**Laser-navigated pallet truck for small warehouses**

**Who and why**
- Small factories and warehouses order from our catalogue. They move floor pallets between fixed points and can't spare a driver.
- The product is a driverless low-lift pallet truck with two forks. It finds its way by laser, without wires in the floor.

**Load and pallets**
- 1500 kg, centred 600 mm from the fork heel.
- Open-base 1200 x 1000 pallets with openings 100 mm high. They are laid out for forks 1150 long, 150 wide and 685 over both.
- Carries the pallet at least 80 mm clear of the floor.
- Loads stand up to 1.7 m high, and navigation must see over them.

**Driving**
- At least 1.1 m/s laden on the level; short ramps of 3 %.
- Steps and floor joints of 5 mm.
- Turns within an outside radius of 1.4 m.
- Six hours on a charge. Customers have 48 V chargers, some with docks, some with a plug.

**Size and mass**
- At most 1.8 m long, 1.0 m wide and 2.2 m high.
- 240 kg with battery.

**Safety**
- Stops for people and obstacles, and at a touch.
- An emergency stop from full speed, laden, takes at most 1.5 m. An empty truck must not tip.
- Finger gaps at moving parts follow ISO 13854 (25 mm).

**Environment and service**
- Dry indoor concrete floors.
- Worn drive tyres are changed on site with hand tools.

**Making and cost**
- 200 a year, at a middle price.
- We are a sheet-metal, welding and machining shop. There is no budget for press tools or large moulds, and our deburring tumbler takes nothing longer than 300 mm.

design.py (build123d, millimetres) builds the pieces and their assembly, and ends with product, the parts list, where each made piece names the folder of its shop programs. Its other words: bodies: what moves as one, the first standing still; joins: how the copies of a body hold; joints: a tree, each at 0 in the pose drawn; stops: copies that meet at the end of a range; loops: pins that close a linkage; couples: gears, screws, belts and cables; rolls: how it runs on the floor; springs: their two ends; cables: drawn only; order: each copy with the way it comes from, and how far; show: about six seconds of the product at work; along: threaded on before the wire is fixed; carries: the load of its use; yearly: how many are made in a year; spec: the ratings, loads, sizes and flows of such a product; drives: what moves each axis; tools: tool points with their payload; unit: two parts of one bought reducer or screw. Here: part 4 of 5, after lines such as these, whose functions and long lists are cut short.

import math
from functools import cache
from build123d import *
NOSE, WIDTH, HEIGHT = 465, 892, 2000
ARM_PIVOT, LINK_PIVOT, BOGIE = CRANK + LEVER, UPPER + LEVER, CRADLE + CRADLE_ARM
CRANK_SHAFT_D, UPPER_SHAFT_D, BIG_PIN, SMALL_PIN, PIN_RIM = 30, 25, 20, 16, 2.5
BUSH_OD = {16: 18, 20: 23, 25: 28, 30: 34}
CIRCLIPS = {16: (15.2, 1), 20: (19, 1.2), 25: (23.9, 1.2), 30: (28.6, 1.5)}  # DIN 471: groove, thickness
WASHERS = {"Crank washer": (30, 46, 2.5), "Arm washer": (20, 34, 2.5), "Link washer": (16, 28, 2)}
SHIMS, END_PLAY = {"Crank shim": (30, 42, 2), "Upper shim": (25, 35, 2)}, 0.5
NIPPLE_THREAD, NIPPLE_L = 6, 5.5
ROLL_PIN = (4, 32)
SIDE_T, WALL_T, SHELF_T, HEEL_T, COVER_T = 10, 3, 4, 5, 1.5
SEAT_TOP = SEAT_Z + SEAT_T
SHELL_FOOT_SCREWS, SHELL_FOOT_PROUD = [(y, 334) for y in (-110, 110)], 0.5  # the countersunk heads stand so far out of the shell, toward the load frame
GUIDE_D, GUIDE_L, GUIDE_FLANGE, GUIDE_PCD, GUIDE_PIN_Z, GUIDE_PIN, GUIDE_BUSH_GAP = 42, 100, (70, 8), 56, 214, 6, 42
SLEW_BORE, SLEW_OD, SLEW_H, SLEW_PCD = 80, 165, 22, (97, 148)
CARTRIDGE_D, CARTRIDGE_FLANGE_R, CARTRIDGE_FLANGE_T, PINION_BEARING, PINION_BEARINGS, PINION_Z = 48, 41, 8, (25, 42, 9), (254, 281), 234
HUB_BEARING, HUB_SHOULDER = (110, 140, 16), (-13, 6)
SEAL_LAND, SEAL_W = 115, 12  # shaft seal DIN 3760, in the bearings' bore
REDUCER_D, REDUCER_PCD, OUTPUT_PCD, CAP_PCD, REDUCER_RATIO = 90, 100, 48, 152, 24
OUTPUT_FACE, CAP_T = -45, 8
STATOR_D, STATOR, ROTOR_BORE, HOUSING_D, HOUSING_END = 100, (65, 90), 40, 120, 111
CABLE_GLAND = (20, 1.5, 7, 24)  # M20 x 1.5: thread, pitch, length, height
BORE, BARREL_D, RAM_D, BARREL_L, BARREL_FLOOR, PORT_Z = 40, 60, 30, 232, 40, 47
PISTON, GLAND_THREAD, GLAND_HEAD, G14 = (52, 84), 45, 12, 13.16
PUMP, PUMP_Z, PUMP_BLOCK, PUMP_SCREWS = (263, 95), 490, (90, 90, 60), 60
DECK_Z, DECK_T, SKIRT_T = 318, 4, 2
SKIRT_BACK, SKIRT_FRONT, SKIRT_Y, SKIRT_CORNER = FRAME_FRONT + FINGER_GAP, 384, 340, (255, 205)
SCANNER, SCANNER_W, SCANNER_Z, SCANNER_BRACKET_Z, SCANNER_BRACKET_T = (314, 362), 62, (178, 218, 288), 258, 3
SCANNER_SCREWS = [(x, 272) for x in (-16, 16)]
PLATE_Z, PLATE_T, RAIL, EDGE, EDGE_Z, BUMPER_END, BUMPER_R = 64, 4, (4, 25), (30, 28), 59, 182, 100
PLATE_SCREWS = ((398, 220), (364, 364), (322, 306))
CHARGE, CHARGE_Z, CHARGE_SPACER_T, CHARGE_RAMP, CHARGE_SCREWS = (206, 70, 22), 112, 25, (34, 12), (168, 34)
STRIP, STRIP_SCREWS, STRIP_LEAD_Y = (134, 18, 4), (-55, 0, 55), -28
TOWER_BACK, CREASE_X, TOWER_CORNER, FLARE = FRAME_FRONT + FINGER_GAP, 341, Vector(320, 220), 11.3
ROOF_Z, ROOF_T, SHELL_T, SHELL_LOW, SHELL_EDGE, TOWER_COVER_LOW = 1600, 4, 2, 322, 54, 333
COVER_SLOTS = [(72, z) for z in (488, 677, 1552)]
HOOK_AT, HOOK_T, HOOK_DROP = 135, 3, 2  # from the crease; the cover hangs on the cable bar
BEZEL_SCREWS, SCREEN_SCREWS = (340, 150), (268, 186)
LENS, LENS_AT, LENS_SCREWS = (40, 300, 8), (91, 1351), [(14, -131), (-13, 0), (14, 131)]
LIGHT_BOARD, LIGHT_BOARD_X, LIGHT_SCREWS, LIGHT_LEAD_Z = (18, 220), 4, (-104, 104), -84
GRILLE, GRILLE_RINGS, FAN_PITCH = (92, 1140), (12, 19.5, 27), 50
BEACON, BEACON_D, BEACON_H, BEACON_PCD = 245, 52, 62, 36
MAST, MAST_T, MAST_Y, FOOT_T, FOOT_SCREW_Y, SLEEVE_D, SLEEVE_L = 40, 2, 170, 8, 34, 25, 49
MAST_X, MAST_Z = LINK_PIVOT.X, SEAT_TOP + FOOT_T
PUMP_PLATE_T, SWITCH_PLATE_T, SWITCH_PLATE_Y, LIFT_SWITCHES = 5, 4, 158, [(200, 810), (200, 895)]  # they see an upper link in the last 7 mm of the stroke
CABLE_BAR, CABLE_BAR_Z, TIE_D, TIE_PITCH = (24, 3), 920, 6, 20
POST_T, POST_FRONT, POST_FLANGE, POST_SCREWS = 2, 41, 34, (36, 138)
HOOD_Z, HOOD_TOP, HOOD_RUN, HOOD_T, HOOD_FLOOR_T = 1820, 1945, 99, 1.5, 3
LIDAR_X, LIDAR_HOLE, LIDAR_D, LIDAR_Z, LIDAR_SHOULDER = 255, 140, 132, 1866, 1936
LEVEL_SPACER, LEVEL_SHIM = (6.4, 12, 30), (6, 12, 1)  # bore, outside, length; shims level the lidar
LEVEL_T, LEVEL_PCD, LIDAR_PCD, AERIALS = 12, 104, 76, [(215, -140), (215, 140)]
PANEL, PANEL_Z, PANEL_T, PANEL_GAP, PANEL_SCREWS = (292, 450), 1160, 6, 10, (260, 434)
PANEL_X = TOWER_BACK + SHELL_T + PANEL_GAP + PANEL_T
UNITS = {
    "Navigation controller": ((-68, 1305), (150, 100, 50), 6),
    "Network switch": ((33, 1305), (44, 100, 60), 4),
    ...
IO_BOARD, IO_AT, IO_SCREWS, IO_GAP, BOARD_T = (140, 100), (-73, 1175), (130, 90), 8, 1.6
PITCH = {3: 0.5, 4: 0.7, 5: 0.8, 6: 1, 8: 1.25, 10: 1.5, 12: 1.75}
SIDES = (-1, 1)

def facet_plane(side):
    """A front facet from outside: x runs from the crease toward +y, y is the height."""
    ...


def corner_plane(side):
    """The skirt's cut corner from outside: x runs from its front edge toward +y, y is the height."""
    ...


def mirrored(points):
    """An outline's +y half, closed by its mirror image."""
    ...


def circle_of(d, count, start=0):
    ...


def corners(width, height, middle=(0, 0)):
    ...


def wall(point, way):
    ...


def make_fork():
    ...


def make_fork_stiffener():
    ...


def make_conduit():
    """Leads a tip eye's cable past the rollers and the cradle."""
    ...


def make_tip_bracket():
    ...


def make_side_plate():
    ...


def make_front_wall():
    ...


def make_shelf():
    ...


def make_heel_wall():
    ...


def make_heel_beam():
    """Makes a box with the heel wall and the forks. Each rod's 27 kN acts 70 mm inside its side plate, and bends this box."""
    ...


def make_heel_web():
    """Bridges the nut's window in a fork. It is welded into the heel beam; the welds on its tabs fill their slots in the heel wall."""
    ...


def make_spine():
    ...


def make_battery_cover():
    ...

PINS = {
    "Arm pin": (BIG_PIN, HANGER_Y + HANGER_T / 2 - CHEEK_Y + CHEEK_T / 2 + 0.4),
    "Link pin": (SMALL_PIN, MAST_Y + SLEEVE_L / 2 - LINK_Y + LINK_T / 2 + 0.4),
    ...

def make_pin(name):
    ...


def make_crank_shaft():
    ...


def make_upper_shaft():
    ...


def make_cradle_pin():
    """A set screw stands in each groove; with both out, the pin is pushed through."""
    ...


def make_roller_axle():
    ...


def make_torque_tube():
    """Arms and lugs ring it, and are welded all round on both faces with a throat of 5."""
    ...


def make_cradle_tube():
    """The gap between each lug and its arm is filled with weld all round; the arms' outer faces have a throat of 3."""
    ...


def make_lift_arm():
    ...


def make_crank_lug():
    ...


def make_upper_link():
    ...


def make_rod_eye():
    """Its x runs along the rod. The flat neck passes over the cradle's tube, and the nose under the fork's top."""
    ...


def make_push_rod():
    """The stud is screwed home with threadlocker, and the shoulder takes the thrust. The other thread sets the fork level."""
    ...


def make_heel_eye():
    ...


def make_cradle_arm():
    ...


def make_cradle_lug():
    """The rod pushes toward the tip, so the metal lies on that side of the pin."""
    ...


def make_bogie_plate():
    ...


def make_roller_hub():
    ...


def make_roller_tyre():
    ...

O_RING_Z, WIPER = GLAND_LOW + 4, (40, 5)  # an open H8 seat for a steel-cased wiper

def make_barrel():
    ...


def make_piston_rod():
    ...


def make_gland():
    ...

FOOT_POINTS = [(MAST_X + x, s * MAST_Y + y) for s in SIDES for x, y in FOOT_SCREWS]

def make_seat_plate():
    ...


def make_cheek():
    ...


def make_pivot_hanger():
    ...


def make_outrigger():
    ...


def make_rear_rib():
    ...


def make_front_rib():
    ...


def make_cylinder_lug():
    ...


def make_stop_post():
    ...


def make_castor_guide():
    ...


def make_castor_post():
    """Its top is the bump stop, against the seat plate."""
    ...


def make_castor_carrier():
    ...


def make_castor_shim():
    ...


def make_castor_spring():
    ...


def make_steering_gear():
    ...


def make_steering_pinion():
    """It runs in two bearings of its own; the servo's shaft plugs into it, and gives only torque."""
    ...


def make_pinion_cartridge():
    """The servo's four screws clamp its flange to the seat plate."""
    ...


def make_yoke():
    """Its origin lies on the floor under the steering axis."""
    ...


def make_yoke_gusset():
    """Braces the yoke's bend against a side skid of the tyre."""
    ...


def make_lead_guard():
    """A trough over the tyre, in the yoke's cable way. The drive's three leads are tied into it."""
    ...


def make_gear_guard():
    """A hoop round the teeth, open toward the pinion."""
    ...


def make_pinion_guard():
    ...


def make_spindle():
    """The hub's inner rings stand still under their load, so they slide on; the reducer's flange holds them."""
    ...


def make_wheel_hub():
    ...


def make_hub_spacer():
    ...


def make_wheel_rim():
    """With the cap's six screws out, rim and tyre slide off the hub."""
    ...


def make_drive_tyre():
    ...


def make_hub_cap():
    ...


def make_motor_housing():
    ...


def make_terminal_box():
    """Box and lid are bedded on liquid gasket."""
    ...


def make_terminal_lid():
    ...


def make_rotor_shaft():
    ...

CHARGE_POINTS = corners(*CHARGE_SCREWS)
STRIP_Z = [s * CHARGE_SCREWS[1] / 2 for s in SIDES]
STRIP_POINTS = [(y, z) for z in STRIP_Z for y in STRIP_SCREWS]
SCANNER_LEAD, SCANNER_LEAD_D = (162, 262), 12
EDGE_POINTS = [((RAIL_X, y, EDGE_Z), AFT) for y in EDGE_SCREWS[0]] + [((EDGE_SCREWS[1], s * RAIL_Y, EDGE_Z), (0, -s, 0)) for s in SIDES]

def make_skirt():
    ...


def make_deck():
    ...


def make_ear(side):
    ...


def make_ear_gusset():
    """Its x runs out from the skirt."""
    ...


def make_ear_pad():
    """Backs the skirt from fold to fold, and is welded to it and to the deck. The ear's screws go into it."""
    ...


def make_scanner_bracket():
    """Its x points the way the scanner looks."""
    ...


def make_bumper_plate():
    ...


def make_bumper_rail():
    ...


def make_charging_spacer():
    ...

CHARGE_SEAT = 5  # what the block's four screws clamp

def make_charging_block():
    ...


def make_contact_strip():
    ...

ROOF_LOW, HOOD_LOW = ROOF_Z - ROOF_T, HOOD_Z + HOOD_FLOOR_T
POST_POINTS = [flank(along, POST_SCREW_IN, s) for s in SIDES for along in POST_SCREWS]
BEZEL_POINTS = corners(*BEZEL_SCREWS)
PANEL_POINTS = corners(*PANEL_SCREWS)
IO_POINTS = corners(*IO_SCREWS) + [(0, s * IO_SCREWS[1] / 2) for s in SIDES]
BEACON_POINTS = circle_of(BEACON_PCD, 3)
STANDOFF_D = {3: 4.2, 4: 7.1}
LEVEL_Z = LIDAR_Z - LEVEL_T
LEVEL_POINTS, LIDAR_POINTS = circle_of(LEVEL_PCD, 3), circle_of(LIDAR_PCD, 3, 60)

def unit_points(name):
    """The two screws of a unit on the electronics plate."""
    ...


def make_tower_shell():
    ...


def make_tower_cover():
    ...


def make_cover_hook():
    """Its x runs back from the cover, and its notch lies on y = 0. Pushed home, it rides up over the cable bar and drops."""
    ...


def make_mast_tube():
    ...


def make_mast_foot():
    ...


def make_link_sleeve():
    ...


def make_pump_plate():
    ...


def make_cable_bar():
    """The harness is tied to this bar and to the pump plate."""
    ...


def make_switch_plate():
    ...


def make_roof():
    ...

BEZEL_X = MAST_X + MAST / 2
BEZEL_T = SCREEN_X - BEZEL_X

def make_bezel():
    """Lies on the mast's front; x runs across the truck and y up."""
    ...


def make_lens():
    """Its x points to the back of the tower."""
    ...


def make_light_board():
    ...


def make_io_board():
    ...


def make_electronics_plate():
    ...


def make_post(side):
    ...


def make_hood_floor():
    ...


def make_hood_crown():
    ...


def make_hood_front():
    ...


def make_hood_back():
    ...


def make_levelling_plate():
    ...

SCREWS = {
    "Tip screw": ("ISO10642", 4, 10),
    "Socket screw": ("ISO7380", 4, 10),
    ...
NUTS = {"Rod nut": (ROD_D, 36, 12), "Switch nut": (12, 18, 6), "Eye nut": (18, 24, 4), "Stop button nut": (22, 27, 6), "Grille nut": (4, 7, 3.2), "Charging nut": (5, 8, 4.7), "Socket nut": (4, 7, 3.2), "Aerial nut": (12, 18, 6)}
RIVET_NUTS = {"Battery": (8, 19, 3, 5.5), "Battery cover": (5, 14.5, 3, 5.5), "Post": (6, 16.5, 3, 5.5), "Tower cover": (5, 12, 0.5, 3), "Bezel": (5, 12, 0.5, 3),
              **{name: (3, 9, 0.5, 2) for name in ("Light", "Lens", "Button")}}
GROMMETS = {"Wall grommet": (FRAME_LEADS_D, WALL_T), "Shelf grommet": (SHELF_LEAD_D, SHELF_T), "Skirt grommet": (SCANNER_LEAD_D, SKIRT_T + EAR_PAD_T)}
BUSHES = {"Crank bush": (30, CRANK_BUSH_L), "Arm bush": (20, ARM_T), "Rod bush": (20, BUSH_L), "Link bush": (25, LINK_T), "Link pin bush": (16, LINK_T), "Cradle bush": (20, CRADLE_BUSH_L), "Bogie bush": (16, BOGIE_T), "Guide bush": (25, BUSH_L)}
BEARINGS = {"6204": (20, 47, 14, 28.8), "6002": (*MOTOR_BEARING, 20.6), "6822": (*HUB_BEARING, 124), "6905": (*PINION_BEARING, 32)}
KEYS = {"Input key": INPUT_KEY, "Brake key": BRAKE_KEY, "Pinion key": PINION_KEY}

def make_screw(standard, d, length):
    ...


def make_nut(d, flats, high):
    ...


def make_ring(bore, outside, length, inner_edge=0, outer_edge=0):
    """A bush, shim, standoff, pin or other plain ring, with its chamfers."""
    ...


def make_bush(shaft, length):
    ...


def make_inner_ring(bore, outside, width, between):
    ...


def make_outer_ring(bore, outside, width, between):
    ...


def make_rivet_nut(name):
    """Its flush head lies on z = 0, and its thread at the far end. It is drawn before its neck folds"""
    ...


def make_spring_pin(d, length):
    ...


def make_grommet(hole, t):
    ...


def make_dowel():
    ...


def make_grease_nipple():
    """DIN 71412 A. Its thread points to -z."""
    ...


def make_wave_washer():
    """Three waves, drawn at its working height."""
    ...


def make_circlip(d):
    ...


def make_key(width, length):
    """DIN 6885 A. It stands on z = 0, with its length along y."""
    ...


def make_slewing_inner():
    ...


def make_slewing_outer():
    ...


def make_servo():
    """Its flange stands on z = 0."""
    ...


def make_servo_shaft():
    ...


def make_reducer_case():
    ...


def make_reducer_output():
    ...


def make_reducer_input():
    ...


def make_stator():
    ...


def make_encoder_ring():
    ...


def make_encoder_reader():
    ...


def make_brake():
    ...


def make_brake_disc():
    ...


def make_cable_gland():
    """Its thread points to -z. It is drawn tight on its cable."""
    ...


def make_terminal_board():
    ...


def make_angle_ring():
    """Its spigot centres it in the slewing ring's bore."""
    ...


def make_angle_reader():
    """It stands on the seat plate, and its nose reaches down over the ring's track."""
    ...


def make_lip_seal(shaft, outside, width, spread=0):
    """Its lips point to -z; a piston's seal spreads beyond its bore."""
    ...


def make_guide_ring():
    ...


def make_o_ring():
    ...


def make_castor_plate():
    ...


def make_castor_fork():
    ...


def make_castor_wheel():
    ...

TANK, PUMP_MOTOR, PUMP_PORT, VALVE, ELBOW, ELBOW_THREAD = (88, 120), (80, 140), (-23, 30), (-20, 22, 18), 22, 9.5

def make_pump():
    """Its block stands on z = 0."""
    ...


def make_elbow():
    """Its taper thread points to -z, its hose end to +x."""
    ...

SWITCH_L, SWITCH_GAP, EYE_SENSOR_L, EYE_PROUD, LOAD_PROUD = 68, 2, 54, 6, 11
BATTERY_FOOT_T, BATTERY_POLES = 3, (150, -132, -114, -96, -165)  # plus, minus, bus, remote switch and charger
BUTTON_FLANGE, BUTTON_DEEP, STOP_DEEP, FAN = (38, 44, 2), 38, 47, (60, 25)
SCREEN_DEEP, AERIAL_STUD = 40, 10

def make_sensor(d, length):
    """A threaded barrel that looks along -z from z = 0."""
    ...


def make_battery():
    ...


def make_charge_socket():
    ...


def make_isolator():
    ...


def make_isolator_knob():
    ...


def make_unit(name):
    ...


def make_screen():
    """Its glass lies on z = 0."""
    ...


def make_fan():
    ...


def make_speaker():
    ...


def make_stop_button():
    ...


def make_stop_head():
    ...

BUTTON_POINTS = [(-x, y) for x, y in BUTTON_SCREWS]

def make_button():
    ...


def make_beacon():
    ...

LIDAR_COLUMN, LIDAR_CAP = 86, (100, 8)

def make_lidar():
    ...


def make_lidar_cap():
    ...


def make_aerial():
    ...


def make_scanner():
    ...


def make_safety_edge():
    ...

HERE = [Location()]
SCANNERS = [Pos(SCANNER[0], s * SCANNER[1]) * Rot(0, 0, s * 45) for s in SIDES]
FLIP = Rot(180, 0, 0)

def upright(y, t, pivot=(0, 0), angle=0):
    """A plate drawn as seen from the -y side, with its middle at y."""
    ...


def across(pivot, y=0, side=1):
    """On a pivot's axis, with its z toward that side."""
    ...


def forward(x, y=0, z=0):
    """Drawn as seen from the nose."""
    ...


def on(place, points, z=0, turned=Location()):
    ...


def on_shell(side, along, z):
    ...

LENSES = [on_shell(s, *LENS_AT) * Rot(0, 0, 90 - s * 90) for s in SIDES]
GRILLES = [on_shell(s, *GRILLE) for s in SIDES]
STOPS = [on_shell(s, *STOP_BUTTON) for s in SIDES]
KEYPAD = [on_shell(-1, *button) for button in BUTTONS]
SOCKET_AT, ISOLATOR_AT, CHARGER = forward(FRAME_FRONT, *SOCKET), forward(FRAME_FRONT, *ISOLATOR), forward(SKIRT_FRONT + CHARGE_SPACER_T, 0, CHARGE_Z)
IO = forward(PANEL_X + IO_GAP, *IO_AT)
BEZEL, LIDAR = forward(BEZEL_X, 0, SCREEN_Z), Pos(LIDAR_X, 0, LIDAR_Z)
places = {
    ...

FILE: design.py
    "Scanner screw": [c * across(screw, s * (SCANNER_W / 2 + SCANNER_BRACKET_T), s) for c in SCANNERS for s in SIDES for screw in SCANNER_SCREWS],
    "Charging spacer": [forward(SKIRT_FRONT, 0, CHARGE_Z)],
    "Charging block": [CHARGER],
    "Charging screw": on(CHARGER, CHARGE_POINTS, CHARGE_SEAT),
    "Charging nut": on(forward(SKIRT_FRONT - SKIRT_T, 0, CHARGE_Z), CHARGE_POINTS, 0, FLIP),
    "Skirt grommet": [corner_plane(s).location * Pos(s * SCANNER_LEAD[0], SCANNER_LEAD[1]) for s in SIDES],
    "Contact strip": on(CHARGER, [(0, z) for z in STRIP_Z], CHARGE[2]),
    "Strip screw": on(CHARGER, STRIP_POINTS, CHARGE[2] + STRIP[2]),
    "Bumper plate": [Pos(0, 0, PLATE_Z)],
    "Bumper rail": HERE,
    "Bumper screw": on(Pos(), mirrored(PLATE_SCREWS), PLATE_Z + PLATE_T),
    "Safety edge": HERE,
    "Edge screw": [wall(point, way).location for point, way in EDGE_POINTS],
    # Tower
    "Mast tube": [Pos(MAST_X, s * MAST_Y) for s in SIDES],
    "Mast foot": [Pos(MAST_X, s * MAST_Y, SEAT_TOP) for s in SIDES],
    "Foot screw": on(Pos(), FOOT_POINTS, MAST_Z),
    "Link sleeve": [across(LINK_PIVOT, s * MAST_Y, s) for s in SIDES],
    "Pump plate": [forward(BEZEL_X)],
    "Cable bar": [forward(BEZEL_X, 0, CABLE_BAR_Z)],
    "Switch plate": [upright(SWITCH_PLATE_Y, SWITCH_PLATE_T)],
    "Roof": [Pos(0, 0, ROOF_LOW)],
    "Tower shell": HERE,
    "Shell screw": on(forward(TOWER_BACK), SHELL_FOOT_SCREWS, -SHELL_FOOT_PROUD, FLIP),
    "Panel standoff": on(forward(TOWER_BACK, 0, PANEL_Z), PANEL_POINTS),
    "Electronics plate": [forward(PANEL_X - PANEL_T, 0, PANEL_Z)],
    "Panel screw": on(forward(PANEL_X, 0, PANEL_Z), PANEL_POINTS),
    **{name: [forward(PANEL_X, *middle)] for name, (middle, _, _) in UNITS.items()},
    "Unit screw": [p for name in UNITS for p in on(forward(PANEL_X), unit_points(name), 2)],
    "Board standoff": on(IO, IO_POINTS, -IO_GAP - PANEL_T),
    "IO board": [IO],
    "Board screw": on(IO, IO_POINTS, BOARD_T),
    "Light board": [lens * Pos(LIGHT_BOARD_X, 0) for lens in LENSES],
    "Light screw": [p for lens in LENSES for p in on(lens, [(LIGHT_BOARD_X, z) for z in LIGHT_SCREWS], BOARD_T)],
    "Lens": LENSES,
    "Lens screw": [p for lens in LENSES for p in on(lens, LENS_SCREWS, LENS[2])],
    "Fan": [GRILLES[0] * Pos(0, 0, -SHELL_T)],
    "Speaker": [GRILLES[1] * Pos(0, 0, -SHELL_T)],
    "Grille screw": [p for g in GRILLES for p in on(g, corners(FAN_PITCH, FAN_PITCH))],
    "Grille nut": [p for g in GRILLES for p in on(g, corners(FAN_PITCH, FAN_PITCH), -SHELL_T - FAN[1], FLIP)],
    "Stop button": STOPS,
    "Stop button head": STOPS,
    "Stop button nut": [stop * Pos(0, 0, -SHELL_T) * FLIP for stop in STOPS],
    "Power button": KEYPAD[:1],
    "Push button": KEYPAD[1:],
    "Button screw": [p for button in KEYPAD for p in on(button, BUTTON_POINTS, BUTTON_FLANGE[2])],
    "Bezel": [BEZEL],
    "Touch screen": [BEZEL],
    "Screen screw": on(BEZEL, corners(*SCREEN_SCREWS), BEZEL_T),
    "Bezel screw": on(BEZEL, BEZEL_POINTS, BEZEL_T),
    "Tower cover": HERE,
    "Cover hook": [facet_plane(s).location * Pos(s * HOOK_AT - HOOK_T / 2, CABLE_BAR_Z + CABLE_BAR[0] / 2, -COVER_T) * Rot(0, 90, 0) for s in SIDES],
    "Tower cover screw": [on_shell(s, *slot) * Pos(0, 0, COVER_T) for s in SIDES for slot in COVER_SLOTS],
    # Head
    "Beacon": [Pos(BEACON, 0, ROOF_Z)],
    "Beacon screw": on(Pos(BEACON, 0), BEACON_POINTS, ROOF_LOW, FLIP),
    "Right post": HERE,
    "Left post": HERE,
    "Post screw": on(Pos(), POST_POINTS, ROOF_Z + POST_T) + on(Pos(), POST_POINTS, HOOD_Z - POST_T, FLIP),
    "Hood floor": [Pos(0, 0, HOOD_Z)],
    "Hood front": HERE,
    "Hood back": [forward(TOWER_BACK)],
    "Hood crown": HERE,
    "Aerial": on(Pos(), AERIALS, HOOD_Z),
    "Aerial nut": on(Pos(), AERIALS, HOOD_LOW),
    "Levelling spacer": on(Pos(LIDAR_X, 0), LEVEL_POINTS, HOOD_LOW),
    "Levelling shim": on(Pos(LIDAR_X, 0), LEVEL_POINTS, LEVEL_Z - LEVEL_SHIM[2]),
    "Levelling screw": on(Pos(LIDAR_X, 0), LEVEL_POINTS, HOOD_Z, FLIP),
    "Levelling plate": [LIDAR * Pos(0, 0, -LEVEL_T)],
    "Lidar": [LIDAR],
    "Lidar cap": [Pos(LIDAR_X, 0, HEIGHT - LIDAR_CAP[1])],
    "Lidar screw": on(LIDAR, LIDAR_POINTS, -LEVEL_T, FLIP),
}

# Screws that go into rivet nuts: what each clamps, and the sheets that carry the nuts
RIVETED = {
    "Battery": (BATTERY_FOOT_T, "Shelf"),
    "Battery cover": (COVER_T, "Front wall", "Shelf"),
    "Tower cover": (COVER_T, "Tower shell"),
    "Light": (BOARD_T, "Tower shell"),
    "Lens": (LENS[2], "Tower shell"),
    "Button": (BUTTON_FLANGE[2], "Tower shell"),
    "Bezel": (BEZEL_T, "Mast tube"),
    "Post": (POST_T, "Roof", "Hood floor"),
}
places.update({f"{name} rivet nut": [screw * Pos(0, 0, -grip) for screw in places[f"{name} screw"]] for name, (grip, *_) in RIVETED.items()})

if __name__ == "__main__":
    assembly = Compound(children=[
        *[place * make_fork() for place in places["Fork"]],  # Fork
        *[place * make_fork_stiffener() for place in places["Fork stiffener"]],  # Fork stiffener
        *[place * make_conduit() for place in places["Conduit"]],  # Conduit
        *[place * make_side_plate() for place in places["Side plate"]],  # Side plate
        *[place * make_heel_wall() for place in places["Heel wall"]],  # Heel wall
        *[place * make_heel_beam() for place in places["Heel beam"]],  # Heel beam
        *[place * make_heel_web() for place in places["Heel web"]],  # Heel web
        *[place * make_shelf() for place in places["Shelf"]],  # Shelf
        *[place * make_front_wall() for place in places["Front wall"]],  # Front wall
        *[place * make_spine() for place in places["Spine"]],  # Spine
        *[place * make_tip_bracket() for place in places["Tip bracket"]],  # Tip bracket
        *[place * make_screw(*SCREWS["Tip screw"]) for place in places["Tip screw"]],  # Tip screw
        *[place * make_sensor(18, EYE_SENSOR_L) for place in places["Tip eye"]],  # Tip eye
        *[place * make_sensor(18, EYE_SENSOR_L) for place in places["Load sensor"]],  # Load sensor
        *[place * make_nut(*NUTS["Eye nut"]) for place in places["Eye nut"]],  # Eye nut
        *[place * make_charge_socket() for place in places["Charge socket"]],  # Charge socket
        *[place * make_isolator() for place in places["Isolator"]],  # Isolator
        *[place * make_isolator_knob() for place in places["Isolator knob"]],  # Isolator knob
        *[place * make_screw(*SCREWS["Socket screw"]) for place in places["Socket screw"]],  # Socket screw
        *[place * make_nut(*NUTS["Socket nut"]) for place in places["Socket nut"]],  # Socket nut
        *[place * make_grommet(*GROMMETS["Wall grommet"]) for place in places["Wall grommet"]],  # Wall grommet
        *[place * make_grommet(*GROMMETS["Shelf grommet"]) for place in places["Shelf grommet"]],  # Shelf grommet
        *[place * make_battery() for place in places["Battery"]],  # Battery
        *[place * make_screw(*SCREWS["Battery screw"]) for place in places["Battery screw"]],  # Battery screw
        *[place * make_battery_cover() for place in places["Battery cover"]],  # Battery cover
        *[place * make_screw(*SCREWS["Battery cover screw"]) for place in places["Battery cover screw"]],  # Battery cover screw
        *[place * make_crank_shaft() for place in places["Crank shaft"]],  # Crank shaft
        *[place * make_ring(*WASHERS["Crank washer"]) for place in places["Crank washer"]],  # Crank washer
        *[place * make_ring(*SHIMS["Crank shim"]) for place in places["Crank shim"]],  # Crank shim
        *[place * make_circlip(CRANK_SHAFT_D) for place in places["Crank circlip"]],  # Crank circlip
        *[place * make_upper_shaft() for place in places["Upper shaft"]],  # Upper shaft
        *[place * make_ring(*SHIMS["Upper shim"]) for place in places["Upper shim"]],  # Upper shim
        *[place * make_circlip(UPPER_SHAFT_D) for place in places["Upper circlip"]],  # Upper circlip
        *[place * make_torque_tube() for place in places["Torque tube"]],  # Torque tube
        *[place * make_bush(*BUSHES["Crank bush"]) for place in places["Crank bush"]],  # Crank bush
        *[place * make_lift_arm() for place in places["Lift arm"]],  # Lift arm
        *[place * make_bush(*BUSHES["Arm bush"]) for place in places["Arm bush"]],  # Arm bush
        *[place * make_ring(*WASHERS["Arm washer"]) for place in places["Arm washer"]],  # Arm washer
        *[place * make_crank_lug() for place in places["Crank lug"]],  # Crank lug
        *[place * make_upper_link() for place in places["Upper link"]],  # Upper link
        *[place * make_bush(*BUSHES["Link bush"]) for place in places["Link bush"]],  # Link bush
        *[place * make_bush(*BUSHES["Link pin bush"]) for place in places["Link pin bush"]],  # Link pin bush
        *[place * make_ring(*WASHERS["Link washer"]) for place in places["Link washer"]],  # Link washer
        *[place * make_rod_eye() for place in places["Rod eye"]],  # Rod eye
        *[place * make_push_rod() for place in places["Push rod"]],  # Push rod
        *[place * make_nut(*NUTS["Rod nut"]) for place in places["Rod nut"]],  # Rod nut
        *[place * make_heel_eye() for place in places["Heel eye"]],  # Heel eye
        *[place * make_bush(*BUSHES["Rod bush"]) for place in places["Rod bush"]],  # Rod bush
        *[place * make_grease_nipple() for place in places["Grease nipple"]],  # Grease nipple
        *[place * make_cradle_pin() for place in places["Cradle pin"]],  # Cradle pin
        *[place * make_screw(*SCREWS["Cradle set screw"]) for place in places["Cradle set screw"]],  # Cradle set screw
        *[place * make_cradle_tube() for place in places["Cradle tube"]],  # Cradle tube
        *[place * make_bush(*BUSHES["Cradle bush"]) for place in places["Cradle bush"]],  # Cradle bush
        *[place * make_cradle_arm() for place in places["Cradle arm"]],  # Cradle arm
        *[place * make_cradle_lug() for place in places["Cradle lug"]],  # Cradle lug
        *[place * make_bogie_plate() for place in places["Bogie plate"]],  # Bogie plate
        *[place * make_bush(*BUSHES["Bogie bush"]) for place in places["Bogie bush"]],  # Bogie bush
        *[place * make_roller_axle() for place in places["Roller axle"]],  # Roller axle
        *[place * make_spring_pin(*ROLL_PIN) for place in places["Axle spring pin"]],  # Axle spring pin
        *[place * make_ring(BIG_PIN, 28, 1) for place in places["Roller shim"]],  # Roller shim
        *[place * make_inner_ring(*BEARINGS["6204"]) for place in places["Roller inner ring"]],  # Roller inner ring
        *[place * make_outer_ring(*BEARINGS["6204"]) for place in places["Roller outer ring"]],  # Roller outer ring
        *[place * make_roller_hub() for place in places["Roller hub"]],  # Roller hub
        *[place * make_roller_tyre() for place in places["Roller tyre"]],  # Roller tyre
        *[place * make_pin("Arm pin") for place in places["Arm pin"]],  # Arm pin
        *[place * make_pin("Link pin") for place in places["Link pin"]],  # Link pin
        *[place * make_pin("Cylinder pin") for place in places["Cylinder pin"]],  # Cylinder pin
        *[place * make_pin("Heel pin") for place in places["Heel pin"]],  # Heel pin
        *[place * make_pin("Tip pin") for place in places["Tip pin"]],  # Tip pin
        *[place * make_pin("Bogie pin") for place in places["Bogie pin"]],  # Bogie pin
        *[place * make_circlip(PINS["Arm pin"][0]) for place in places["Arm pin circlip"]],  # Arm pin circlip
        *[place * make_circlip(PINS["Link pin"][0]) for place in places["Link pin circlip"]],  # Link pin circlip
        *[place * make_circlip(PINS["Cylinder pin"][0]) for place in places["Cylinder pin circlip"]],  # Cylinder pin circlip
        *[place * make_circlip(PINS["Heel pin"][0]) for place in places["Heel pin circlip"]],  # Heel pin circlip
        *[place * make_circlip(PINS["Tip pin"][0]) for place in places["Tip pin circlip"]],  # Tip pin circlip
        *[place * make_circlip(PINS["Bogie pin"][0]) for place in places["Bogie pin circlip"]],  # Bogie pin circlip
        *[place * make_barrel() for place in places["Barrel"]],  # Barrel
        *[place * make_piston_rod() for place in places["Piston rod"]],  # Piston rod
        *[place * make_gland() for place in places["Gland"]],  # Gland
        *[place * make_lip_seal(30, BORE, 7, 0.6) for place in places["Piston seal"]],  # Piston seal
        *[place * make_guide_ring() for place in places["Guide ring"]],  # Guide ring
        *[place * make_o_ring() for place in places["Gland O-ring"]],  # Gland O-ring
        *[place * make_lip_seal(RAM_D, *WIPER) for place in places["Wiper"]],  # Wiper
        *[place * make_elbow() for place in places["Elbow"]],  # Elbow
        *[place * make_pump() for place in places["Pump unit"]],  # Pump unit
        *[place * make_screw(*SCREWS["Pump screw"]) for place in places["Pump screw"]],  # Pump screw
        *[place * make_seat_plate() for place in places["Seat plate"]],  # Seat plate
        *[place * make_cheek() for place in places["Cheek"]],  # Cheek
        *[place * make_pivot_hanger() for place in places["Pivot hanger"]],  # Pivot hanger
        *[place * make_outrigger() for place in places["Outrigger"]],  # Outrigger
        *[place * make_rear_rib() for place in places["Rear rib"]],  # Rear rib
        *[place * make_front_rib() for place in places["Front rib"]],  # Front rib
        *[place * make_cylinder_lug() for place in places["Cylinder lug"]],  # Cylinder lug
        *[place * make_stop_post() for place in places["Stop post"]],  # Stop post
        *[place * make_gear_guard() for place in places["Gear guard"]],  # Gear guard
        *[place * make_pinion_guard() for place in places["Pinion guard"]],  # Pinion guard
        *[place * make_castor_guide() for place in places["Castor guide"]],  # Castor guide
        *[place * make_bush(*BUSHES["Guide bush"]) for place in places["Guide bush"]],  # Guide bush
        *[place * make_screw(*SCREWS["Guide screw"]) for place in places["Guide screw"]],  # Guide screw
        *[place * make_spring_pin(GUIDE_PIN, 40) for place in places["Guide pin"]],  # Guide pin
        *[place * make_castor_spring() for place in places["Castor spring"]],  # Castor spring
        *[place * make_castor_post() for place in places["Castor post"]],  # Castor post
        *[place * make_castor_carrier() for place in places["Castor carrier"]],  # Castor carrier
        *[place * make_castor_shim() for place in places["Castor shim"]],  # Castor shim
        *[place * make_castor_plate() for place in places["Castor plate"]],  # Castor plate
        *[place * make_castor_fork() for place in places["Castor fork"]],  # Castor fork
        *[place * make_castor_wheel() for place in places["Castor wheel"]],  # Castor wheel
        *[place * make_screw(*SCREWS["Castor bolt"]) for place in places["Castor bolt"]],  # Castor bolt
        *[place * make_slewing_outer() for place in places["Slewing outer ring"]],  # Slewing outer ring
        *[place * make_slewing_inner() for place in places["Slewing inner ring"]],  # Slewing inner ring
        *[place * make_screw(*SCREWS["Ring screw"]) for place in places["Ring screw"]],  # Ring screw
        *[place * make_steering_gear() for place in places["Steering gear"]],  # Steering gear
        *[place * make_screw(*SCREWS["Gear screw"]) for place in places["Gear screw"]],  # Gear screw
        *[place * make_angle_ring() for place in places["Angle ring"]],  # Angle ring
        *[place * make_screw(*SCREWS["Angle ring screw"]) for place in places["Angle ring screw"]],  # Angle ring screw
        *[place * make_angle_reader() for place in places["Angle reader"]],  # Angle reader
        *[place * make_screw(*SCREWS["Angle reader screw"]) for place in places["Angle reader screw"]],  # Angle reader screw
        *[place * make_yoke() for place in places["Yoke"]],  # Yoke
        *[place * make_yoke_gusset() for place in places["Yoke gusset"]],  # Yoke gusset
        *[place * make_lead_guard() for place in places["Lead guard"]],  # Lead guard
        *[place * make_dowel() for place in places["Yoke dowel"]],  # Yoke dowel
        *[place * make_screw(*SCREWS["Yoke screw"]) for place in places["Yoke screw"]],  # Yoke screw
        *[place * make_pinion_cartridge() for place in places["Pinion cartridge"]],  # Pinion cartridge

        *[place * make_inner_ring(*BEARINGS["6905"]) for place in places["Pinion inner ring"]],  # Pinion inner ring
        *[place * make_outer_ring(*BEARINGS["6905"]) for place in places["Pinion outer ring"]],  # Pinion outer ring
        *[place * make_servo() for place in places["Steering servo"]],  # Steering servo
        *[place * make_servo_shaft() for place in places["Servo shaft"]],  # Servo shaft
        *[place * make_screw(*SCREWS["Servo screw"]) for place in places["Servo screw"]],  # Servo screw
        *[place * make_key(*KEYS["Pinion key"][:2]) for place in places["Pinion key"]],  # Pinion key
        *[place * make_steering_pinion() for place in places["Steering pinion"]],  # Steering pinion
        *[place * make_circlip(PINION_BEARING[0]) for place in places["Pinion circlip"]],  # Pinion circlip
        *[place * make_sensor(12, SWITCH_L) for place in places["Steering limit switch"]],  # Steering limit switch
        *[place * make_sensor(12, SWITCH_L) for place in places["Limit switch"]],  # Limit switch
        *[place * make_nut(*NUTS["Switch nut"]) for place in places["Switch nut"]],  # Switch nut
        *[place * make_spindle() for place in places["Spindle"]],  # Spindle
        *[place * make_wheel_hub() for place in places["Wheel hub"]],  # Wheel hub
        *[place * make_wheel_rim() for place in places["Wheel rim"]],  # Wheel rim
        *[place * make_drive_tyre() for place in places["Drive tyre"]],  # Drive tyre
        *[place * make_hub_cap() for place in places["Hub cap"]],  # Hub cap
        *[place * make_motor_housing() for place in places["Motor housing"]],  # Motor housing
        *[place * make_wave_washer() for place in places["Wave washer"]],  # Wave washer
        *[place * make_terminal_box() for place in places["Terminal box"]],  # Terminal box
        *[place * make_screw(*SCREWS["Box screw"]) for place in places["Box screw"]],  # Box screw
        *[place * make_terminal_board() for place in places["Terminal board"]],  # Terminal board
        *[place * make_screw(*SCREWS["Terminal screw"]) for place in places["Terminal screw"]],  # Terminal screw
        *[place * make_terminal_lid() for place in places["Terminal lid"]],  # Terminal lid
        *[place * make_screw(*SCREWS["Lid screw"]) for place in places["Lid screw"]],  # Lid screw
        *[place * make_cable_gland() for place in places["Cable gland"]],  # Cable gland
        *[place * make_rotor_shaft() for place in places["Rotor shaft"]],  # Rotor shaft
        *[place * make_stator() for place in places["Stator"]],  # Stator
        *[place * make_encoder_ring() for place in places["Encoder ring"]],  # Encoder ring
        *[place * make_encoder_reader() for place in places["Encoder reader"]],  # Encoder reader
        *[place * make_reducer_case() for place in places["Reducer case"]],  # Reducer case
        *[place * make_reducer_output() for place in places["Reducer output"]],  # Reducer output
        *[place * make_reducer_input() for place in places["Reducer input"]],  # Reducer input
        *[place * make_ring(ROTOR_BORE, 60, STATOR[1] - STATOR[0] + 2) for place in places["Rotor"]],  # Rotor
        *[place * make_inner_ring(*BEARINGS["6822"]) for place in places["Hub inner ring"]],  # Hub inner ring
        *[place * make_outer_ring(*BEARINGS["6822"]) for place in places["Hub outer ring"]],  # Hub outer ring
        *[place * make_hub_spacer() for place in places["Hub spacer"]],  # Hub spacer
        *[place * make_lip_seal(SEAL_LAND, HUB_BEARING[1], SEAL_W) for place in places["Hub seal"]],  # Hub seal
        *[place * make_inner_ring(*BEARINGS["6002"]) for place in places["Motor inner ring"]],  # Motor inner ring
        *[place * make_outer_ring(*BEARINGS["6002"]) for place in places["Motor outer ring"]],  # Motor outer ring
        *[place * make_key(*KEYS["Input key"][:2]) for place in places["Input key"]],  # Input key
        *[place * make_key(*KEYS["Brake key"][:2]) for place in places["Brake key"]],  # Brake key
        *[place * make_brake() for place in places["Brake"]],  # Brake
        *[place * make_brake_disc() for place in places["Brake disc"]],  # Brake disc
        *[place * make_screw(*SCREWS["Brake screw"]) for place in places["Brake screw"]],  # Brake screw
        *[place * make_screw(*SCREWS["Flange screw"]) for place in places["Flange screw"]],  # Flange screw
        *[place * make_screw(*SCREWS["Reader screw"]) for place in places["Reader screw"]],  # Reader screw
        *[place * make_screw(*SCREWS["Reducer screw"]) for place in places["Reducer screw"]],  # Reducer screw
        *[place * make_screw(*SCREWS["Cap screw"]) for place in places["Cap screw"]],  # Cap screw
        *[place * make_screw(*SCREWS["Output screw"]) for place in places["Output screw"]],  # Output screw
        *[place * make_skirt() for place in places["Skirt"]],  # Skirt
        *[place * make_deck() for place in places["Deck"]],  # Deck
        *[place * make_screw(*SCREWS["Skirt screw"]) for place in places["Skirt screw"]],  # Skirt screw
        *[place * make_ear(-1) for place in places["Right ear"]],  # Right ear
        *[place * make_ear(1) for place in places["Left ear"]],  # Left ear
        *[place * make_ear_pad() for place in places["Ear pad"]],  # Ear pad
        *[place * make_ear_gusset() for place in places["Ear gusset"]],  # Ear gusset
        *[place * make_screw(*SCREWS["Ear screw"]) for place in places["Ear screw"]],  # Ear screw
        *[place * make_scanner_bracket() for place in places["Scanner bracket"]],  # Scanner bracket
        *[place * make_scanner() for place in places["Scanner"]],  # Scanner
        *[place * make_screw(*SCREWS["Scanner screw"]) for place in places["Scanner screw"]],  # Scanner screw
        *[place * make_charging_spacer() for place in places["Charging spacer"]],  # Charging spacer
        *[place * make_charging_block() for place in places["Charging block"]],  # Charging block
        *[place * make_screw(*SCREWS["Charging screw"]) for place in places["Charging screw"]],  # Charging screw
        *[place * make_nut(*NUTS["Charging nut"]) for place in places["Charging nut"]],  # Charging nut
        *[place * make_grommet(*GROMMETS["Skirt grommet"]) for place in places["Skirt grommet"]],  # Skirt grommet
        *[place * make_contact_strip() for place in places["Contact strip"]],  # Contact strip
        *[place * make_screw(*SCREWS["Strip screw"]) for place in places["Strip screw"]],  # Strip screw
        *[place * make_bumper_plate() for place in places["Bumper plate"]],  # Bumper plate
        *[place * make_bumper_rail() for place in places["Bumper rail"]],  # Bumper rail
        *[place * make_screw(*SCREWS["Bumper screw"]) for place in places["Bumper screw"]],  # Bumper screw
        *[place * make_safety_edge() for place in places["Safety edge"]],  # Safety edge
        *[place * make_screw(*SCREWS["Edge screw"]) for place in places["Edge screw"]],  # Edge screw
        *[place * make_mast_tube() for place in places["Mast tube"]],  # Mast tube
        *[place * make_mast_foot() for place in places["Mast foot"]],  # Mast foot
        *[place * make_screw(*SCREWS["Foot screw"]) for place in places["Foot screw"]],  # Foot screw
        *[place * make_link_sleeve() for place in places["Link sleeve"]],  # Link sleeve
        *[place * make_pump_plate() for place in places["Pump plate"]],  # Pump plate
        *[place * make_cable_bar() for place in places["Cable bar"]],  # Cable bar
        *[place * make_switch_plate() for place in places["Switch plate"]],  # Switch plate
        *[place * make_roof() for place in places["Roof"]],  # Roof
        *[place * make_tower_shell() for place in places["Tower shell"]],  # Tower shell
        *[place * make_screw(*SCREWS["Shell screw"]) for place in places["Shell screw"]],  # Shell screw
        *[place * make_ring(4, STANDOFF_D[4], SHELL_T + PANEL_GAP) for place in places["Panel standoff"]],  # Panel standoff
        *[place * make_electronics_plate() for place in places["Electronics plate"]],  # Electronics plate
        *[place * make_screw(*SCREWS["Panel screw"]) for place in places["Panel screw"]],  # Panel screw
        *[place * make_unit("Navigation controller") for place in places["Navigation controller"]],  # Navigation controller
        *[place * make_unit("Network switch") for place in places["Network switch"]],  # Network switch
        *[place * make_unit("Radio") for place in places["Radio"]],  # Radio
        *[place * make_unit("Precharge relay") for place in places["Precharge relay"]],  # Precharge relay
        *[place * make_unit("Safety relay") for place in places["Safety relay"]],  # Safety relay
        *[place * make_unit("Converter") for place in places["Converter"]],  # Converter
        *[place * make_unit("Brake relay") for place in places["Brake relay"]],  # Brake relay
        *[place * make_unit("Traction drive") for place in places["Traction drive"]],  # Traction drive
        *[place * make_unit("Steering drive") for place in places["Steering drive"]],  # Steering drive
        *[place * make_unit("Main contactor") for place in places["Main contactor"]],  # Main contactor
        *[place * make_unit("Pump contactor") for place in places["Pump contactor"]],  # Pump contactor
        *[place * make_unit("Charge contactor") for place in places["Charge contactor"]],  # Charge contactor
        *[place * make_unit("Fuse block") for place in places["Fuse block"]],  # Fuse block
        *[place * make_unit("Branch fuse block") for place in places["Branch fuse block"]],  # Branch fuse block
        *[place * make_screw(*SCREWS["Unit screw"]) for place in places["Unit screw"]],  # Unit screw
        *[place * make_ring(3, STANDOFF_D[3], PANEL_T + IO_GAP) for place in places["Board standoff"]],  # Board standoff
        *[place * make_io_board() for place in places["IO board"]],  # IO board
        *[place * make_screw(*SCREWS["Board screw"]) for place in places["Board screw"]],  # Board screw
        *[place * make_light_board() for place in places["Light board"]],  # Light board
        *[place * make_screw(*SCREWS["Light screw"]) for place in places["Light screw"]],  # Light screw
        *[place * make_lens() for place in places["Lens"]],  # Lens
        *[place * make_screw(*SCREWS["Lens screw"]) for place in places["Lens screw"]],  # Lens screw
        *[place * make_fan() for place in places["Fan"]],  # Fan
        *[place * make_speaker() for place in places["Speaker"]],  # Speaker
        *[place * make_screw(*SCREWS["Grille screw"]) for place in places["Grille screw"]],  # Grille screw
        *[place * make_nut(*NUTS["Grille nut"]) for place in places["Grille nut"]],  # Grille nut
        *[place * make_stop_button() for place in places["Stop button"]],  # Stop button
        *[place * make_stop_head() for place in places["Stop button head"]],  # Stop button head
        *[place * make_nut(*NUTS["Stop button nut"]) for place in places["Stop button nut"]],  # Stop button nut
        *[place * make_button() for place in places["Power button"]],  # Power button
        *[place * make_button() for place in places["Push button"]],  # Push button
        *[place * make_screw(*SCREWS["Button screw"]) for place in places["Button screw"]],  # Button screw
        *[place * make_bezel() for place in places["Bezel"]],  # Bezel
        *[place * make_screen() for place in places["Touch screen"]],  # Touch screen
        *[place * make_screw(*SCREWS["Screen screw"]) for place in places["Screen screw"]],  # Screen screw
        *[place * make_screw(*SCREWS["Bezel screw"]) for place in places["Bezel screw"]],  # Bezel screw
        *[place * make_tower_cover() for place in places["Tower cover"]],  # Tower cover
        *[place * make_cover_hook() for place in places["Cover hook"]],  # Cover hook
        *[place * make_screw(*SCREWS["Tower cover screw"]) for place in places["Tower cover screw"]],  # Tower cover screw
        *[place * make_beacon() for place in places["Beacon"]],  # Beacon
        *[place * make_screw(*SCREWS["Beacon screw"]) for place in places["Beacon screw"]],  # Beacon screw
        *[place * make_post(-1) for place in places["Right post"]],  # Right post
        *[place * make_post(1) for place in places["Left post"]],  # Left post
        *[place * make_screw(*SCREWS["Post screw"]) for place in places["Post screw"]],  # Post screw
        *[place * make_hood_floor() for place in places["Hood floor"]],  # Hood floor
        *[place * make_hood_front() for place in places["Hood front"]],  # Hood front
        *[place * make_hood_back() for place in places["Hood back"]],  # Hood back
        *[place * make_hood_crown() for place in places["Hood crown"]],  # Hood crown
        *[place * make_aerial() for place in places["Aerial"]],  # Aerial
        *[place * make_nut(*NUTS["Aerial nut"]) for place in places["Aerial nut"]],  # Aerial nut
        *[place * make_ring(*LEVEL_SPACER) for place in places["Levelling spacer"]],  # Levelling spacer
        *[place * make_ring(*LEVEL_SHIM) for place in places["Levelling shim"]],  # Levelling shim
        *[place * make_screw(*SCREWS["Levelling screw"]) for place in places["Levelling screw"]],  # Levelling screw
        *[place * make_levelling_plate() for place in places["Levelling plate"]],  # Levelling plate
        *[place * make_lidar() for place in places["Lidar"]],  # Lidar
        *[place * make_lidar_cap() for place in places["Lidar cap"]],  # Lidar cap
        *[place * make_screw(*SCREWS["Lidar screw"]) for place in places["Lidar screw"]],  # Lidar screw
        *[place * make_rivet_nut("Battery") for place in places["Battery rivet nut"]],  # Battery rivet nut
        *[place * make_rivet_nut("Battery cover") for place in places["Battery cover rivet nut"]],  # Battery cover rivet nut
        *[place * make_rivet_nut("Tower cover") for place in places["Tower cover rivet nut"]],  # Tower cover rivet nut
        *[place * make_rivet_nut("Light") for place in places["Light rivet nut"]],  # Light rivet nut
        *[place * make_rivet_nut("Lens") for place in places["Lens rivet nut"]],  # Lens rivet nut
        *[place * make_rivet_nut("Button") for place in places["Button rivet nut"]],  # Button rivet nut
        *[place * make_rivet_nut("Bezel") for place in places["Bezel rivet nut"]],  # Bezel rivet nut
        *[place * make_rivet_nut("Post") for place in places["Post rivet nut"]],  # Post rivet nut
    ])

# ---------------------------------------------------------------- product

GREY, ORANGE = "#47494b paint", "#f08a24 paint"
S355, S235, DC01, C45, CRMO, ALUMINIUM = "structural steel S355", "mild steel S235", "steel DC01", "steel C45", "alloy steel 42CrMo4", "aluminium 6061-T6"


def copies(*names):
    return [f"{name}-{k + 1}" for name in names for k in range(len(places[name]))]


def share(index, parts, *names):
    """One of the equal shares of these pieces' copies: share(0, 2, ...) is the right side's."""
    return [copy for name in names for k, copy in enumerate(copies(name)) if k * parts // len(places[name]) == index]


def made(material, finish, *names):
    return {name: {"folder": name.lower().replace(" ", "_"), "material": material, "finish": finish} for name in names}


def bought(what, finish, grams, material="steel", **more):
    return {"bought": what, "finish": finish, "material": material, "grams": grams, **more}


def thread(d, start, end, male=False, pitch=None):
    return {"male": male, "d": d, "pitch": pitch or PITCH[d], "from": list(start), "to": list(end)}


def tapped(d, points, z0, z1):
    return [thread(d, (*p, z0), (*p, z1)) for p in points]


def barrel_thread(d, pitch, z0, z1, male=True):
    return [thread(d, (0, 0, z0), (0, 0, z1), male, pitch)]


def rivet_nut(d, length, thinnest, thickest):
    return bought(f"blind rivet nut M{d}, knurled, flush head, sheet {thinnest}-{thickest}", "zinc steel", round(d**3 / 70, 1), threads=barrel_thread(d, PITCH[d], round(1.1 * d - length, 1), -length, False))


REDUCER = f"planetary reducer, flange output, size 90, {REDUCER_RATIO}:1, 150 N m, 300 N m at an emergency stop"
MOTOR = "frameless servo motor 100 x 25, 48 V 750 W 3000 rpm, 2.4 N m"
SERVO = "servo gearmotor 48 V 200 W 3000 rpm, planetary 40:1, absolute encoder"
SLEWING = "bolted crossed roller bearing 80 x 165 x 22, sealed, both rings tapped"
BRAKE = "slim spring-applied brake, two circuits of 3 and 5 N m, 24 V 25 W, 100 x 34, bore 14, with its steel friction plate and hand-release screws"
ENCODER = "magnetic ring encoder 15 x 36, 4096 counts, two independent channels"
ANGLE_ENCODER = "absolute magnetic ring encoder 72 x 118, read axially, 14 bit, two independent channels"
CASTOR_UNIT = "heavy-duty plate castor, swivelling, polyurethane wheel 75 x 38, 100 high, 350 kg"
ISOLATOR_UNIT = "battery isolator 48 V 150 A, flanged, rotary, lockable"
STOP_UNIT = "emergency stop button 22 mm, 38 mm head, twist release, 2 NC"
LIDAR_UNIT = "navigation lidar 360 degrees, 24 V 10 W, Ethernet"
G14_PITCH = 1.337

pieces = {
    **made(S355, GREY, "Fork", "Fork stiffener", "Side plate", "Heel wall", "Heel beam", "Heel web", "Spine", "Torque tube", "Lift arm", "Crank lug", "Upper link", "Cradle tube", "Cradle arm", "Cradle lug"),
    **made(S355, GREY, "Seat plate", "Cheek", "Pivot hanger", "Outrigger", "Rear rib", "Front rib", "Cylinder lug", "Stop post", "Yoke", "Yoke gusset", "Barrel", "Castor post", "Castor carrier", "Link sleeve"),
    **made(S235, GREY, "Shelf", "Front wall", "Deck", "Right ear", "Left ear", "Scanner bracket", "Bumper plate", "Bumper rail", "Mast tube", "Mast foot", "Pump plate", "Switch plate", "Roof", "Hood floor"),
    **made(S235, GREY, "Gear guard", "Pinion guard", "Cable bar", "Conduit", "Lead guard", "Ear pad", "Ear gusset"),
    **made(S235, "zinc steel", "Tip bracket", "Castor shim"),
    **made(DC01, GREY, "Skirt", "Tower shell", "Right post", "Left post", "Hood front", "Hood back", "Hood crown"),
    **made(DC01, ORANGE, "Battery cover", "Tower cover", "Cover hook"),
    **made(S355, "zinc steel", "Rod eye", "Push rod", "Heel eye", "Bogie plate", "Castor guide", "Hub cap"),
    **made(CRMO, "blackened steel", "Crank shaft", "Upper shaft", "Cradle pin", "Roller axle", *PINS),
    **made(C45, "steel", "Steering gear", "Pinion cartridge", "Spindle", "Wheel hub", "Rotor shaft"),
    **made(CRMO, "steel", "Steering pinion"),
    **made(C45, "chrome", "Piston rod"),
    **made("cast iron", "cast iron", "Gland"),
    **made(S235, "steel", "Roller hub", "Wheel rim", "Hub spacer"),
    **made(ALUMINIUM, "aluminium", "Motor housing", "Terminal box", "Terminal lid", "Levelling plate", "Electronics plate"),
    **made("TPU", "#c4c4c0 plastic", "Roller tyre"),
    **made("rubber NR", "#c4c4c0 rubber", "Drive tyre"),
    **made("spring steel", "spring steel", "Castor spring"),
    **made("acetal (POM)", "#2c2d2e plastic", "Charging spacer"),
    **made("acetal (POM)", "#55a845 plastic", "Charging block"),
    **made("copper", "nickel", "Contact strip"),
    **made("PA12", "#2c2d2e plastic", "Bezel"),
    **made("acrylic", "#f8f8f8 plastic", "Lens"),
    **made("FR4", "green", "IO board"),
    **made("FR4", "white", "Light board"),
    **{name: {"bought": f"{standard} M{d}x{length}", "finish": "blackened steel"} for name, (standard, d, length) in SCREWS.items()},
    **{name: bought(f"wrapped composite bush {d} x {BUSH_OD[d]} x {length}" + ", POM-lined with grease pockets" * (name == "Rod bush"), "tin-plated steel", round(0.012 * length * (BUSH_OD[d] ** 2 - d**2) / 2, 1)) for name, (d, length) in BUSHES.items()},
    **{name: bought(f"round-ended key DIN 6885 {w} x {w} x {length}", "steel", round(0.0075 * w * w * length, 1)) for name, (w, length, _) in KEYS.items()},
    **{
        f"{name} circlip": bought(f"shaft circlip DIN 471 {d} x {CIRCLIPS[d][1]}", "blackened spring steel", round(d * d / 300, 1), "spring steel", flexible=True)
        for name, d in {"Crank": CRANK_SHAFT_D, "Upper": UPPER_SHAFT_D, "Pinion": PINION_BEARING[0], **{name: d for name, (d, _) in PINS.items()}}.items()
    },
    **{name: bought(f"bronze thrust washer {bore} x {outside} x {t}", "bronze", round(0.0069 * t * (outside**2 - bore**2), 1), "phosphor bronze") for name, (bore, outside, t) in WASHERS.items()},
    **{name: bought(f"shim ring DIN 988 {bore} x {outside} x {t}", "blackened steel", round(0.0062 * t * (outside**2 - bore**2), 1)) for name, (bore, outside, t) in SHIMS.items()},
    "Axle spring pin": bought("slotted spring pin ISO 8752 4 x 32, heavy duty", "oiled spring steel", 1.9, "spring steel"),
    "Guide pin": bought("slotted spring pin ISO 8752 6 x 40, heavy duty", "oiled spring steel", 5.3, "spring steel"),
    "Rod nut": {"bought": "ISO4035 M24x1.5"},
    "Grease nipple": bought("grease nipple DIN 71412 A M6 x 1", "zinc steel", 3.1, threads=barrel_thread(NIPPLE_THREAD, 1, 0, -NIPPLE_L)),
    "Wave washer": bought("wave washer 26.4 x 31.6 x 0.4 for a bearing of 32, free height 3, 50 N at 1.6", "spring steel", 0.7, "spring steel", flexible=True),
    "Switch nut": {"bought": "ISO4035 M12x1"},
    "Charging nut": {"bought": "ISO4032 M5"},
    "Aerial nut": {"bought": "ISO4035 M12x1"},
    "Levelling spacer": bought("aluminium round spacer M6 x 30, plain, outside 12", "aluminium", 6.6, "aluminium"),
    "Levelling shim": bought("shim ring DIN 988 6 x 12 x 1", "steel", 0.7),
    **{name: bought(f"open rubber grommet for a {hole} hole in {t} sheet", "black rubber", round(hole * (t + 6) / 80, 1), "rubber EPDM") for name, (hole, t) in GROMMETS.items()},
    **{f"{name} rivet nut": rivet_nut(*RIVET_NUTS[name]) for name in RIVETED},
    "Socket nut": {"bought": "ISO4032 M4"},
    "Grille nut": {"bought": "ISO4032 M4"},
    "Eye nut": bought("sensor nut M18 x 1", "nickel", 6, "brass", threads=barrel_thread(18, 1, 0, 4, False)),
    "Yoke dowel": {"bought": "ISO2338 6x20"},
    "Panel standoff": {"bought": "STANDOFF M4x12"},
    "Board standoff": {"bought": "STANDOFF M3x14"},
    "Roller shim": bought("shim ring DIN 988 20 x 28 x 1", "steel", 2.4),
    **{f"{name} {ring} ring": {"bought": f"BEARING {size}"} for name, size in (("Roller", 6204), ("Motor", 6002)) for ring in ("inner", "outer")},
    "Hub inner ring": bought("ball bearing 6822-2RS 110 x 140 x 16", "steel", 230),
    "Hub outer ring": bought("ball bearing 6822-2RS 110 x 140 x 16", "steel", 270),
    "Pinion inner ring": bought("ball bearing 6905-2RS 25 x 42 x 9", "steel", 17),
    "Pinion outer ring": bought("ball bearing 6905-2RS 25 x 42 x 9", "steel", 25),
    "Cable gland": bought("cable gland M20 x 1.5 with strain relief, for 8 to 13 mm cable", "nickel", 32, "brass", threads=barrel_thread(*CABLE_GLAND[:2], 0, -CABLE_GLAND[2])),
    "Terminal board": bought("motor terminal board, three M4 studs with nuts, 63 A", "black plastic", 22, "pbt"),
    "Hub seal": bought("rotary shaft seal 115 x 140 x 12, type A, nbr", "black rubber", 130, "rubber NBR"),
    "Piston seal": bought("hydraulic piston seal 30 x 40 x 7, polyurethane u-cup, 400 bar", "blue", 3.7, "polyurethane rubber"),
    "Wiper": bought("rod wiper 30 x 40 x 5, polyurethane in a steel press-in case", "blue", 9, "polyurethane rubber"),
    "Guide ring": bought("guide band 1.5 x 10, cut for a 40 bore", "white plastic", 3.5, "PTFE", flexible=True),
    "Gland O-ring": {"bought": "ORING 36x2.5", "material": "rubber NBR"},
    "Elbow": bought("hydraulic elbow R1/4 to G1/4 cone, DN6, 400 bar", "zinc steel", 60, threads=barrel_thread(G14, G14_PITCH, 0, -ELBOW_THREAD)),
    "Pump unit": bought(
        "hydraulic power pack 48 V 800 W, 2.3 l/min, relief 160 bar, check valve, lowering valve 24 V with manual override behind a pressure-compensated flow valve of 2.3 l/min, 0.6 l tank",
        "#2c2d2e paint", 6550,
        threads=[thread(8, (PUMP_BLOCK[0] / 2, s * PUMP_SCREWS / 2, PUMP_BLOCK[2] / 2), (PUMP_BLOCK[0] / 2 - 14, s * PUMP_SCREWS / 2, PUMP_BLOCK[2] / 2)) for s in SIDES]
        + [thread(G14, (PUMP_PORT[0], PUMP_BLOCK[1] / 2, PUMP_PORT[1]), (PUMP_PORT[0], PUMP_BLOCK[1] / 2 - 12, PUMP_PORT[1]), pitch=G14_PITCH)],
    ),
    "Slewing outer ring": bought(SLEWING, "steel", 1479, threads=tapped(6, circle_of(SLEW_PCD[1], 8, 22.5), SLEW_H, 0)),
    "Slewing inner ring": bought(SLEWING, "steel", 1121, threads=tapped(5, circle_of(SLEW_PCD[0], 10), 0, SLEW_H)),
    "Steering servo": bought(SERVO, "#2c2d2e paint", 1900, "aluminium"),
    "Servo shaft": bought(SERVO, "steel", 90),
    "Stator": bought(MOTOR, "copper", 1100),
    "Rotor": bought(MOTOR, "nickel", 320),
    "Reducer case": bought(REDUCER, "steel", 1800),
    "Reducer output": bought(REDUCER, "steel", 1000, threads=tapped(6, circle_of(OUTPUT_PCD, 6), OUTPUT_FACE, OUTPUT_FACE + 12)),
    "Reducer input": bought(REDUCER, "steel", 55),
    "Brake": bought(BRAKE, "zinc steel", 1400),
    "Brake disc": bought(BRAKE, "steel", 130),
    "Encoder ring": bought(ENCODER, "blackened steel", 40),
    "Encoder reader": bought(ENCODER, "black plastic", 12, "pbt"),
    "Angle ring": bought(ANGLE_ENCODER, "aluminium", 110, "aluminium"),
    "Angle reader": bought(ANGLE_ENCODER, "black plastic", 30, "pbt"),
    "Castor plate": bought(CASTOR_UNIT, "zinc steel", 340),
    "Castor fork": bought(CASTOR_UNIT, "zinc steel", 430),
    "Castor wheel": bought(CASTOR_UNIT, "grey plastic", 330, "polyurethane on aluminium"),
    "Battery": bought("lithium iron phosphate battery 48 V 60 Ah with fuse, protection, thermistors, remote switch input and two handles", "#2c2d2e paint", 28000),
    "Charge socket": bought("charging socket 48 V 30 A, flanged, with cap", "#3a3b3d plastic", 90, "pa6"),
    "Isolator": bought(ISOLATOR_UNIT, "#3a3b3d plastic", 150, "pa6"),
    "Isolator knob": bought(ISOLATOR_UNIT, "#e02826 plastic", 15, "pa6"),
    "Tip eye": bought("photoelectric sensor M18 x 1, diffuse, with test input, 24 V", "nickel", 45, "brass", threads=barrel_thread(18, 1, 0, EYE_SENSOR_L - 5)),
    "Load sensor": bought("photoelectric sensor M18 x 1, diffuse, 24 V", "nickel", 45, "brass", threads=barrel_thread(18, 1, 0, EYE_SENSOR_L - 5)),
    "Steering limit switch": bought("inductive proximity switch M12 x 1, long barrel, flush, 2 mm, 24 V", "nickel", 25, "brass", threads=barrel_thread(12, 1, 0, SWITCH_L - 5)),
    "Limit switch": bought("inductive proximity switch M12 x 1, 4 mm, 24 V", "nickel", 25, "brass", threads=barrel_thread(12, 1, 0, SWITCH_L - 5)),
    "Navigation controller": bought("fanless navigation computer 24 V 25 W, Ethernet, CAN, audio", "aluminium", 900, "aluminium"),
    "Network switch": bought("Ethernet switch 24 V 3 W", "#2c2d2e paint", 250),
    "Radio": bought("Wi-Fi client 24 V 5 W", "#2c2d2e paint", 220),
    "Safety relay": bought("two-channel safety controller 24 V with speed and angle monitor, outputs 6 A", "yellow plastic", 350, "pa6"),
    "Brake relay": bought("safety relay 24 V 3 A, force-guided, two outputs of two contacts in series, one at once and one 0.6 s off-delayed from its own capacitor", "yellow plastic", 220, "pa6"),
    "Converter": bought("DC converter 48 V to 24 V 240 W, fused outputs", "aluminium", 450, "aluminium"),
    "Traction drive": bought("servo drive 48 V 25 A, 60 A peak, CAN, STO, 24 V logic supply, brake output 24 V 2 A", "#2c2d2e paint", 650, "aluminium"),
    "Steering drive": bought("servo drive 48 V 8 A, 20 A peak, CAN, STO, 24 V logic supply, encoder output", "#2c2d2e paint", 350, "aluminium"),
    "Main contactor": bought("DC contactor 48 V 100 A, coil 24 V", "black plastic", 400, "pbt"),
    "Pump contactor": bought("DC contactor 48 V 50 A, coil 24 V", "black plastic", 350, "pbt"),
    "Charge contactor": bought("DC contactor 48 V 50 A, coil 24 V", "black plastic", 350, "pbt"),
    "Precharge relay": bought("precharge relay 48 V with 22 ohm 25 W resistor, coil 24 V", "black plastic", 80, "pbt"),
    "Fuse block": bought("two-pole distribution block 48 V with fuses of 80, 40, 10 and 3 A", "black plastic", 250, "pbt"),
    "Branch fuse block": bought("two-pole distribution block 48 V with fuses of 40, 30 and 15 A", "black plastic", 200, "pbt"),
    "Touch screen": bought("touch panel 11.6 inch, 24 V 10 W", "#3b3d40 plastic", 1300, "aluminium and glass", threads=tapped(4, corners(*SCREEN_SCREWS), 0, -9)),
    "Fan": bought("axial fan 60 x 60 x 25, 24 V 2 W, 38 m3/h", "black plastic", 64, "pbt"),
    "Speaker": bought("alarm speaker 60 x 60 x 25, 8 ohm 5 W", "black plastic", 70, "abs"),
    "Stop button": bought(STOP_UNIT, "#3a3b3d plastic", 42, "pa6", threads=barrel_thread(22, 1.5, 0, -13)),
    "Stop button head": bought(STOP_UNIT, "#e02826 plastic", 14, "pa6"),
    "Stop button nut": bought("panel nut M22 x 1.5", "grey plastic", 4, "pa6", threads=barrel_thread(22, 1.5, 0, 6, False)),
    "Power button": bought("flanged push button 22 mm, latching, 24 V 5 A", "#e8e8e8 paint", 60, "stainless steel"),
    "Push button": bought("flanged push button 22 mm, momentary, 24 V 5 A", "#e8e8e8 paint", 60, "stainless steel"),
    "Beacon": bought("LED beacon 24 V 3 W, red", "#6c1c18 plastic", 90, "pc", threads=tapped(4, BEACON_POINTS, 0, 9)),
    "Lidar": bought(LIDAR_UNIT, "#b02426 plastic", 1100, "aluminium and pc", threads=tapped(5, LIDAR_POINTS, 0, 9)),
    "Lidar cap": bought(LIDAR_UNIT, "#5a5c5d paint", 100, "aluminium"),  # the unit's metal lid over its window
    "Aerial": bought("Wi-Fi puck aerial, M12 x 1 stud", "black plastic", 40, "abs", threads=barrel_thread(12, 1, 0, AERIAL_STUD)),
    "Scanner": bought("obstacle laser scanner 270 degrees, 24 V 3 W, two safety outputs", "#626466 plastic", 330, "pc", threads=[thread(4, (x, s * SCANNER_W / 2, z), (x, s * (SCANNER_W / 2 - 8), z)) for s in SIDES for x, z in SCANNER_SCREWS]),
    "Safety edge": bought("safety edge 30 x 28 on aluminium carrier, 24 V", "#2a2b2c rubber", 900, "rubber EPDM", threads=[thread(4, tuple(Vector(p) - Vector(way) * RAIL[0]), tuple(Vector(p) - Vector(way) * (RAIL[0] + 9))) for p, way in EDGE_POINTS]),
}
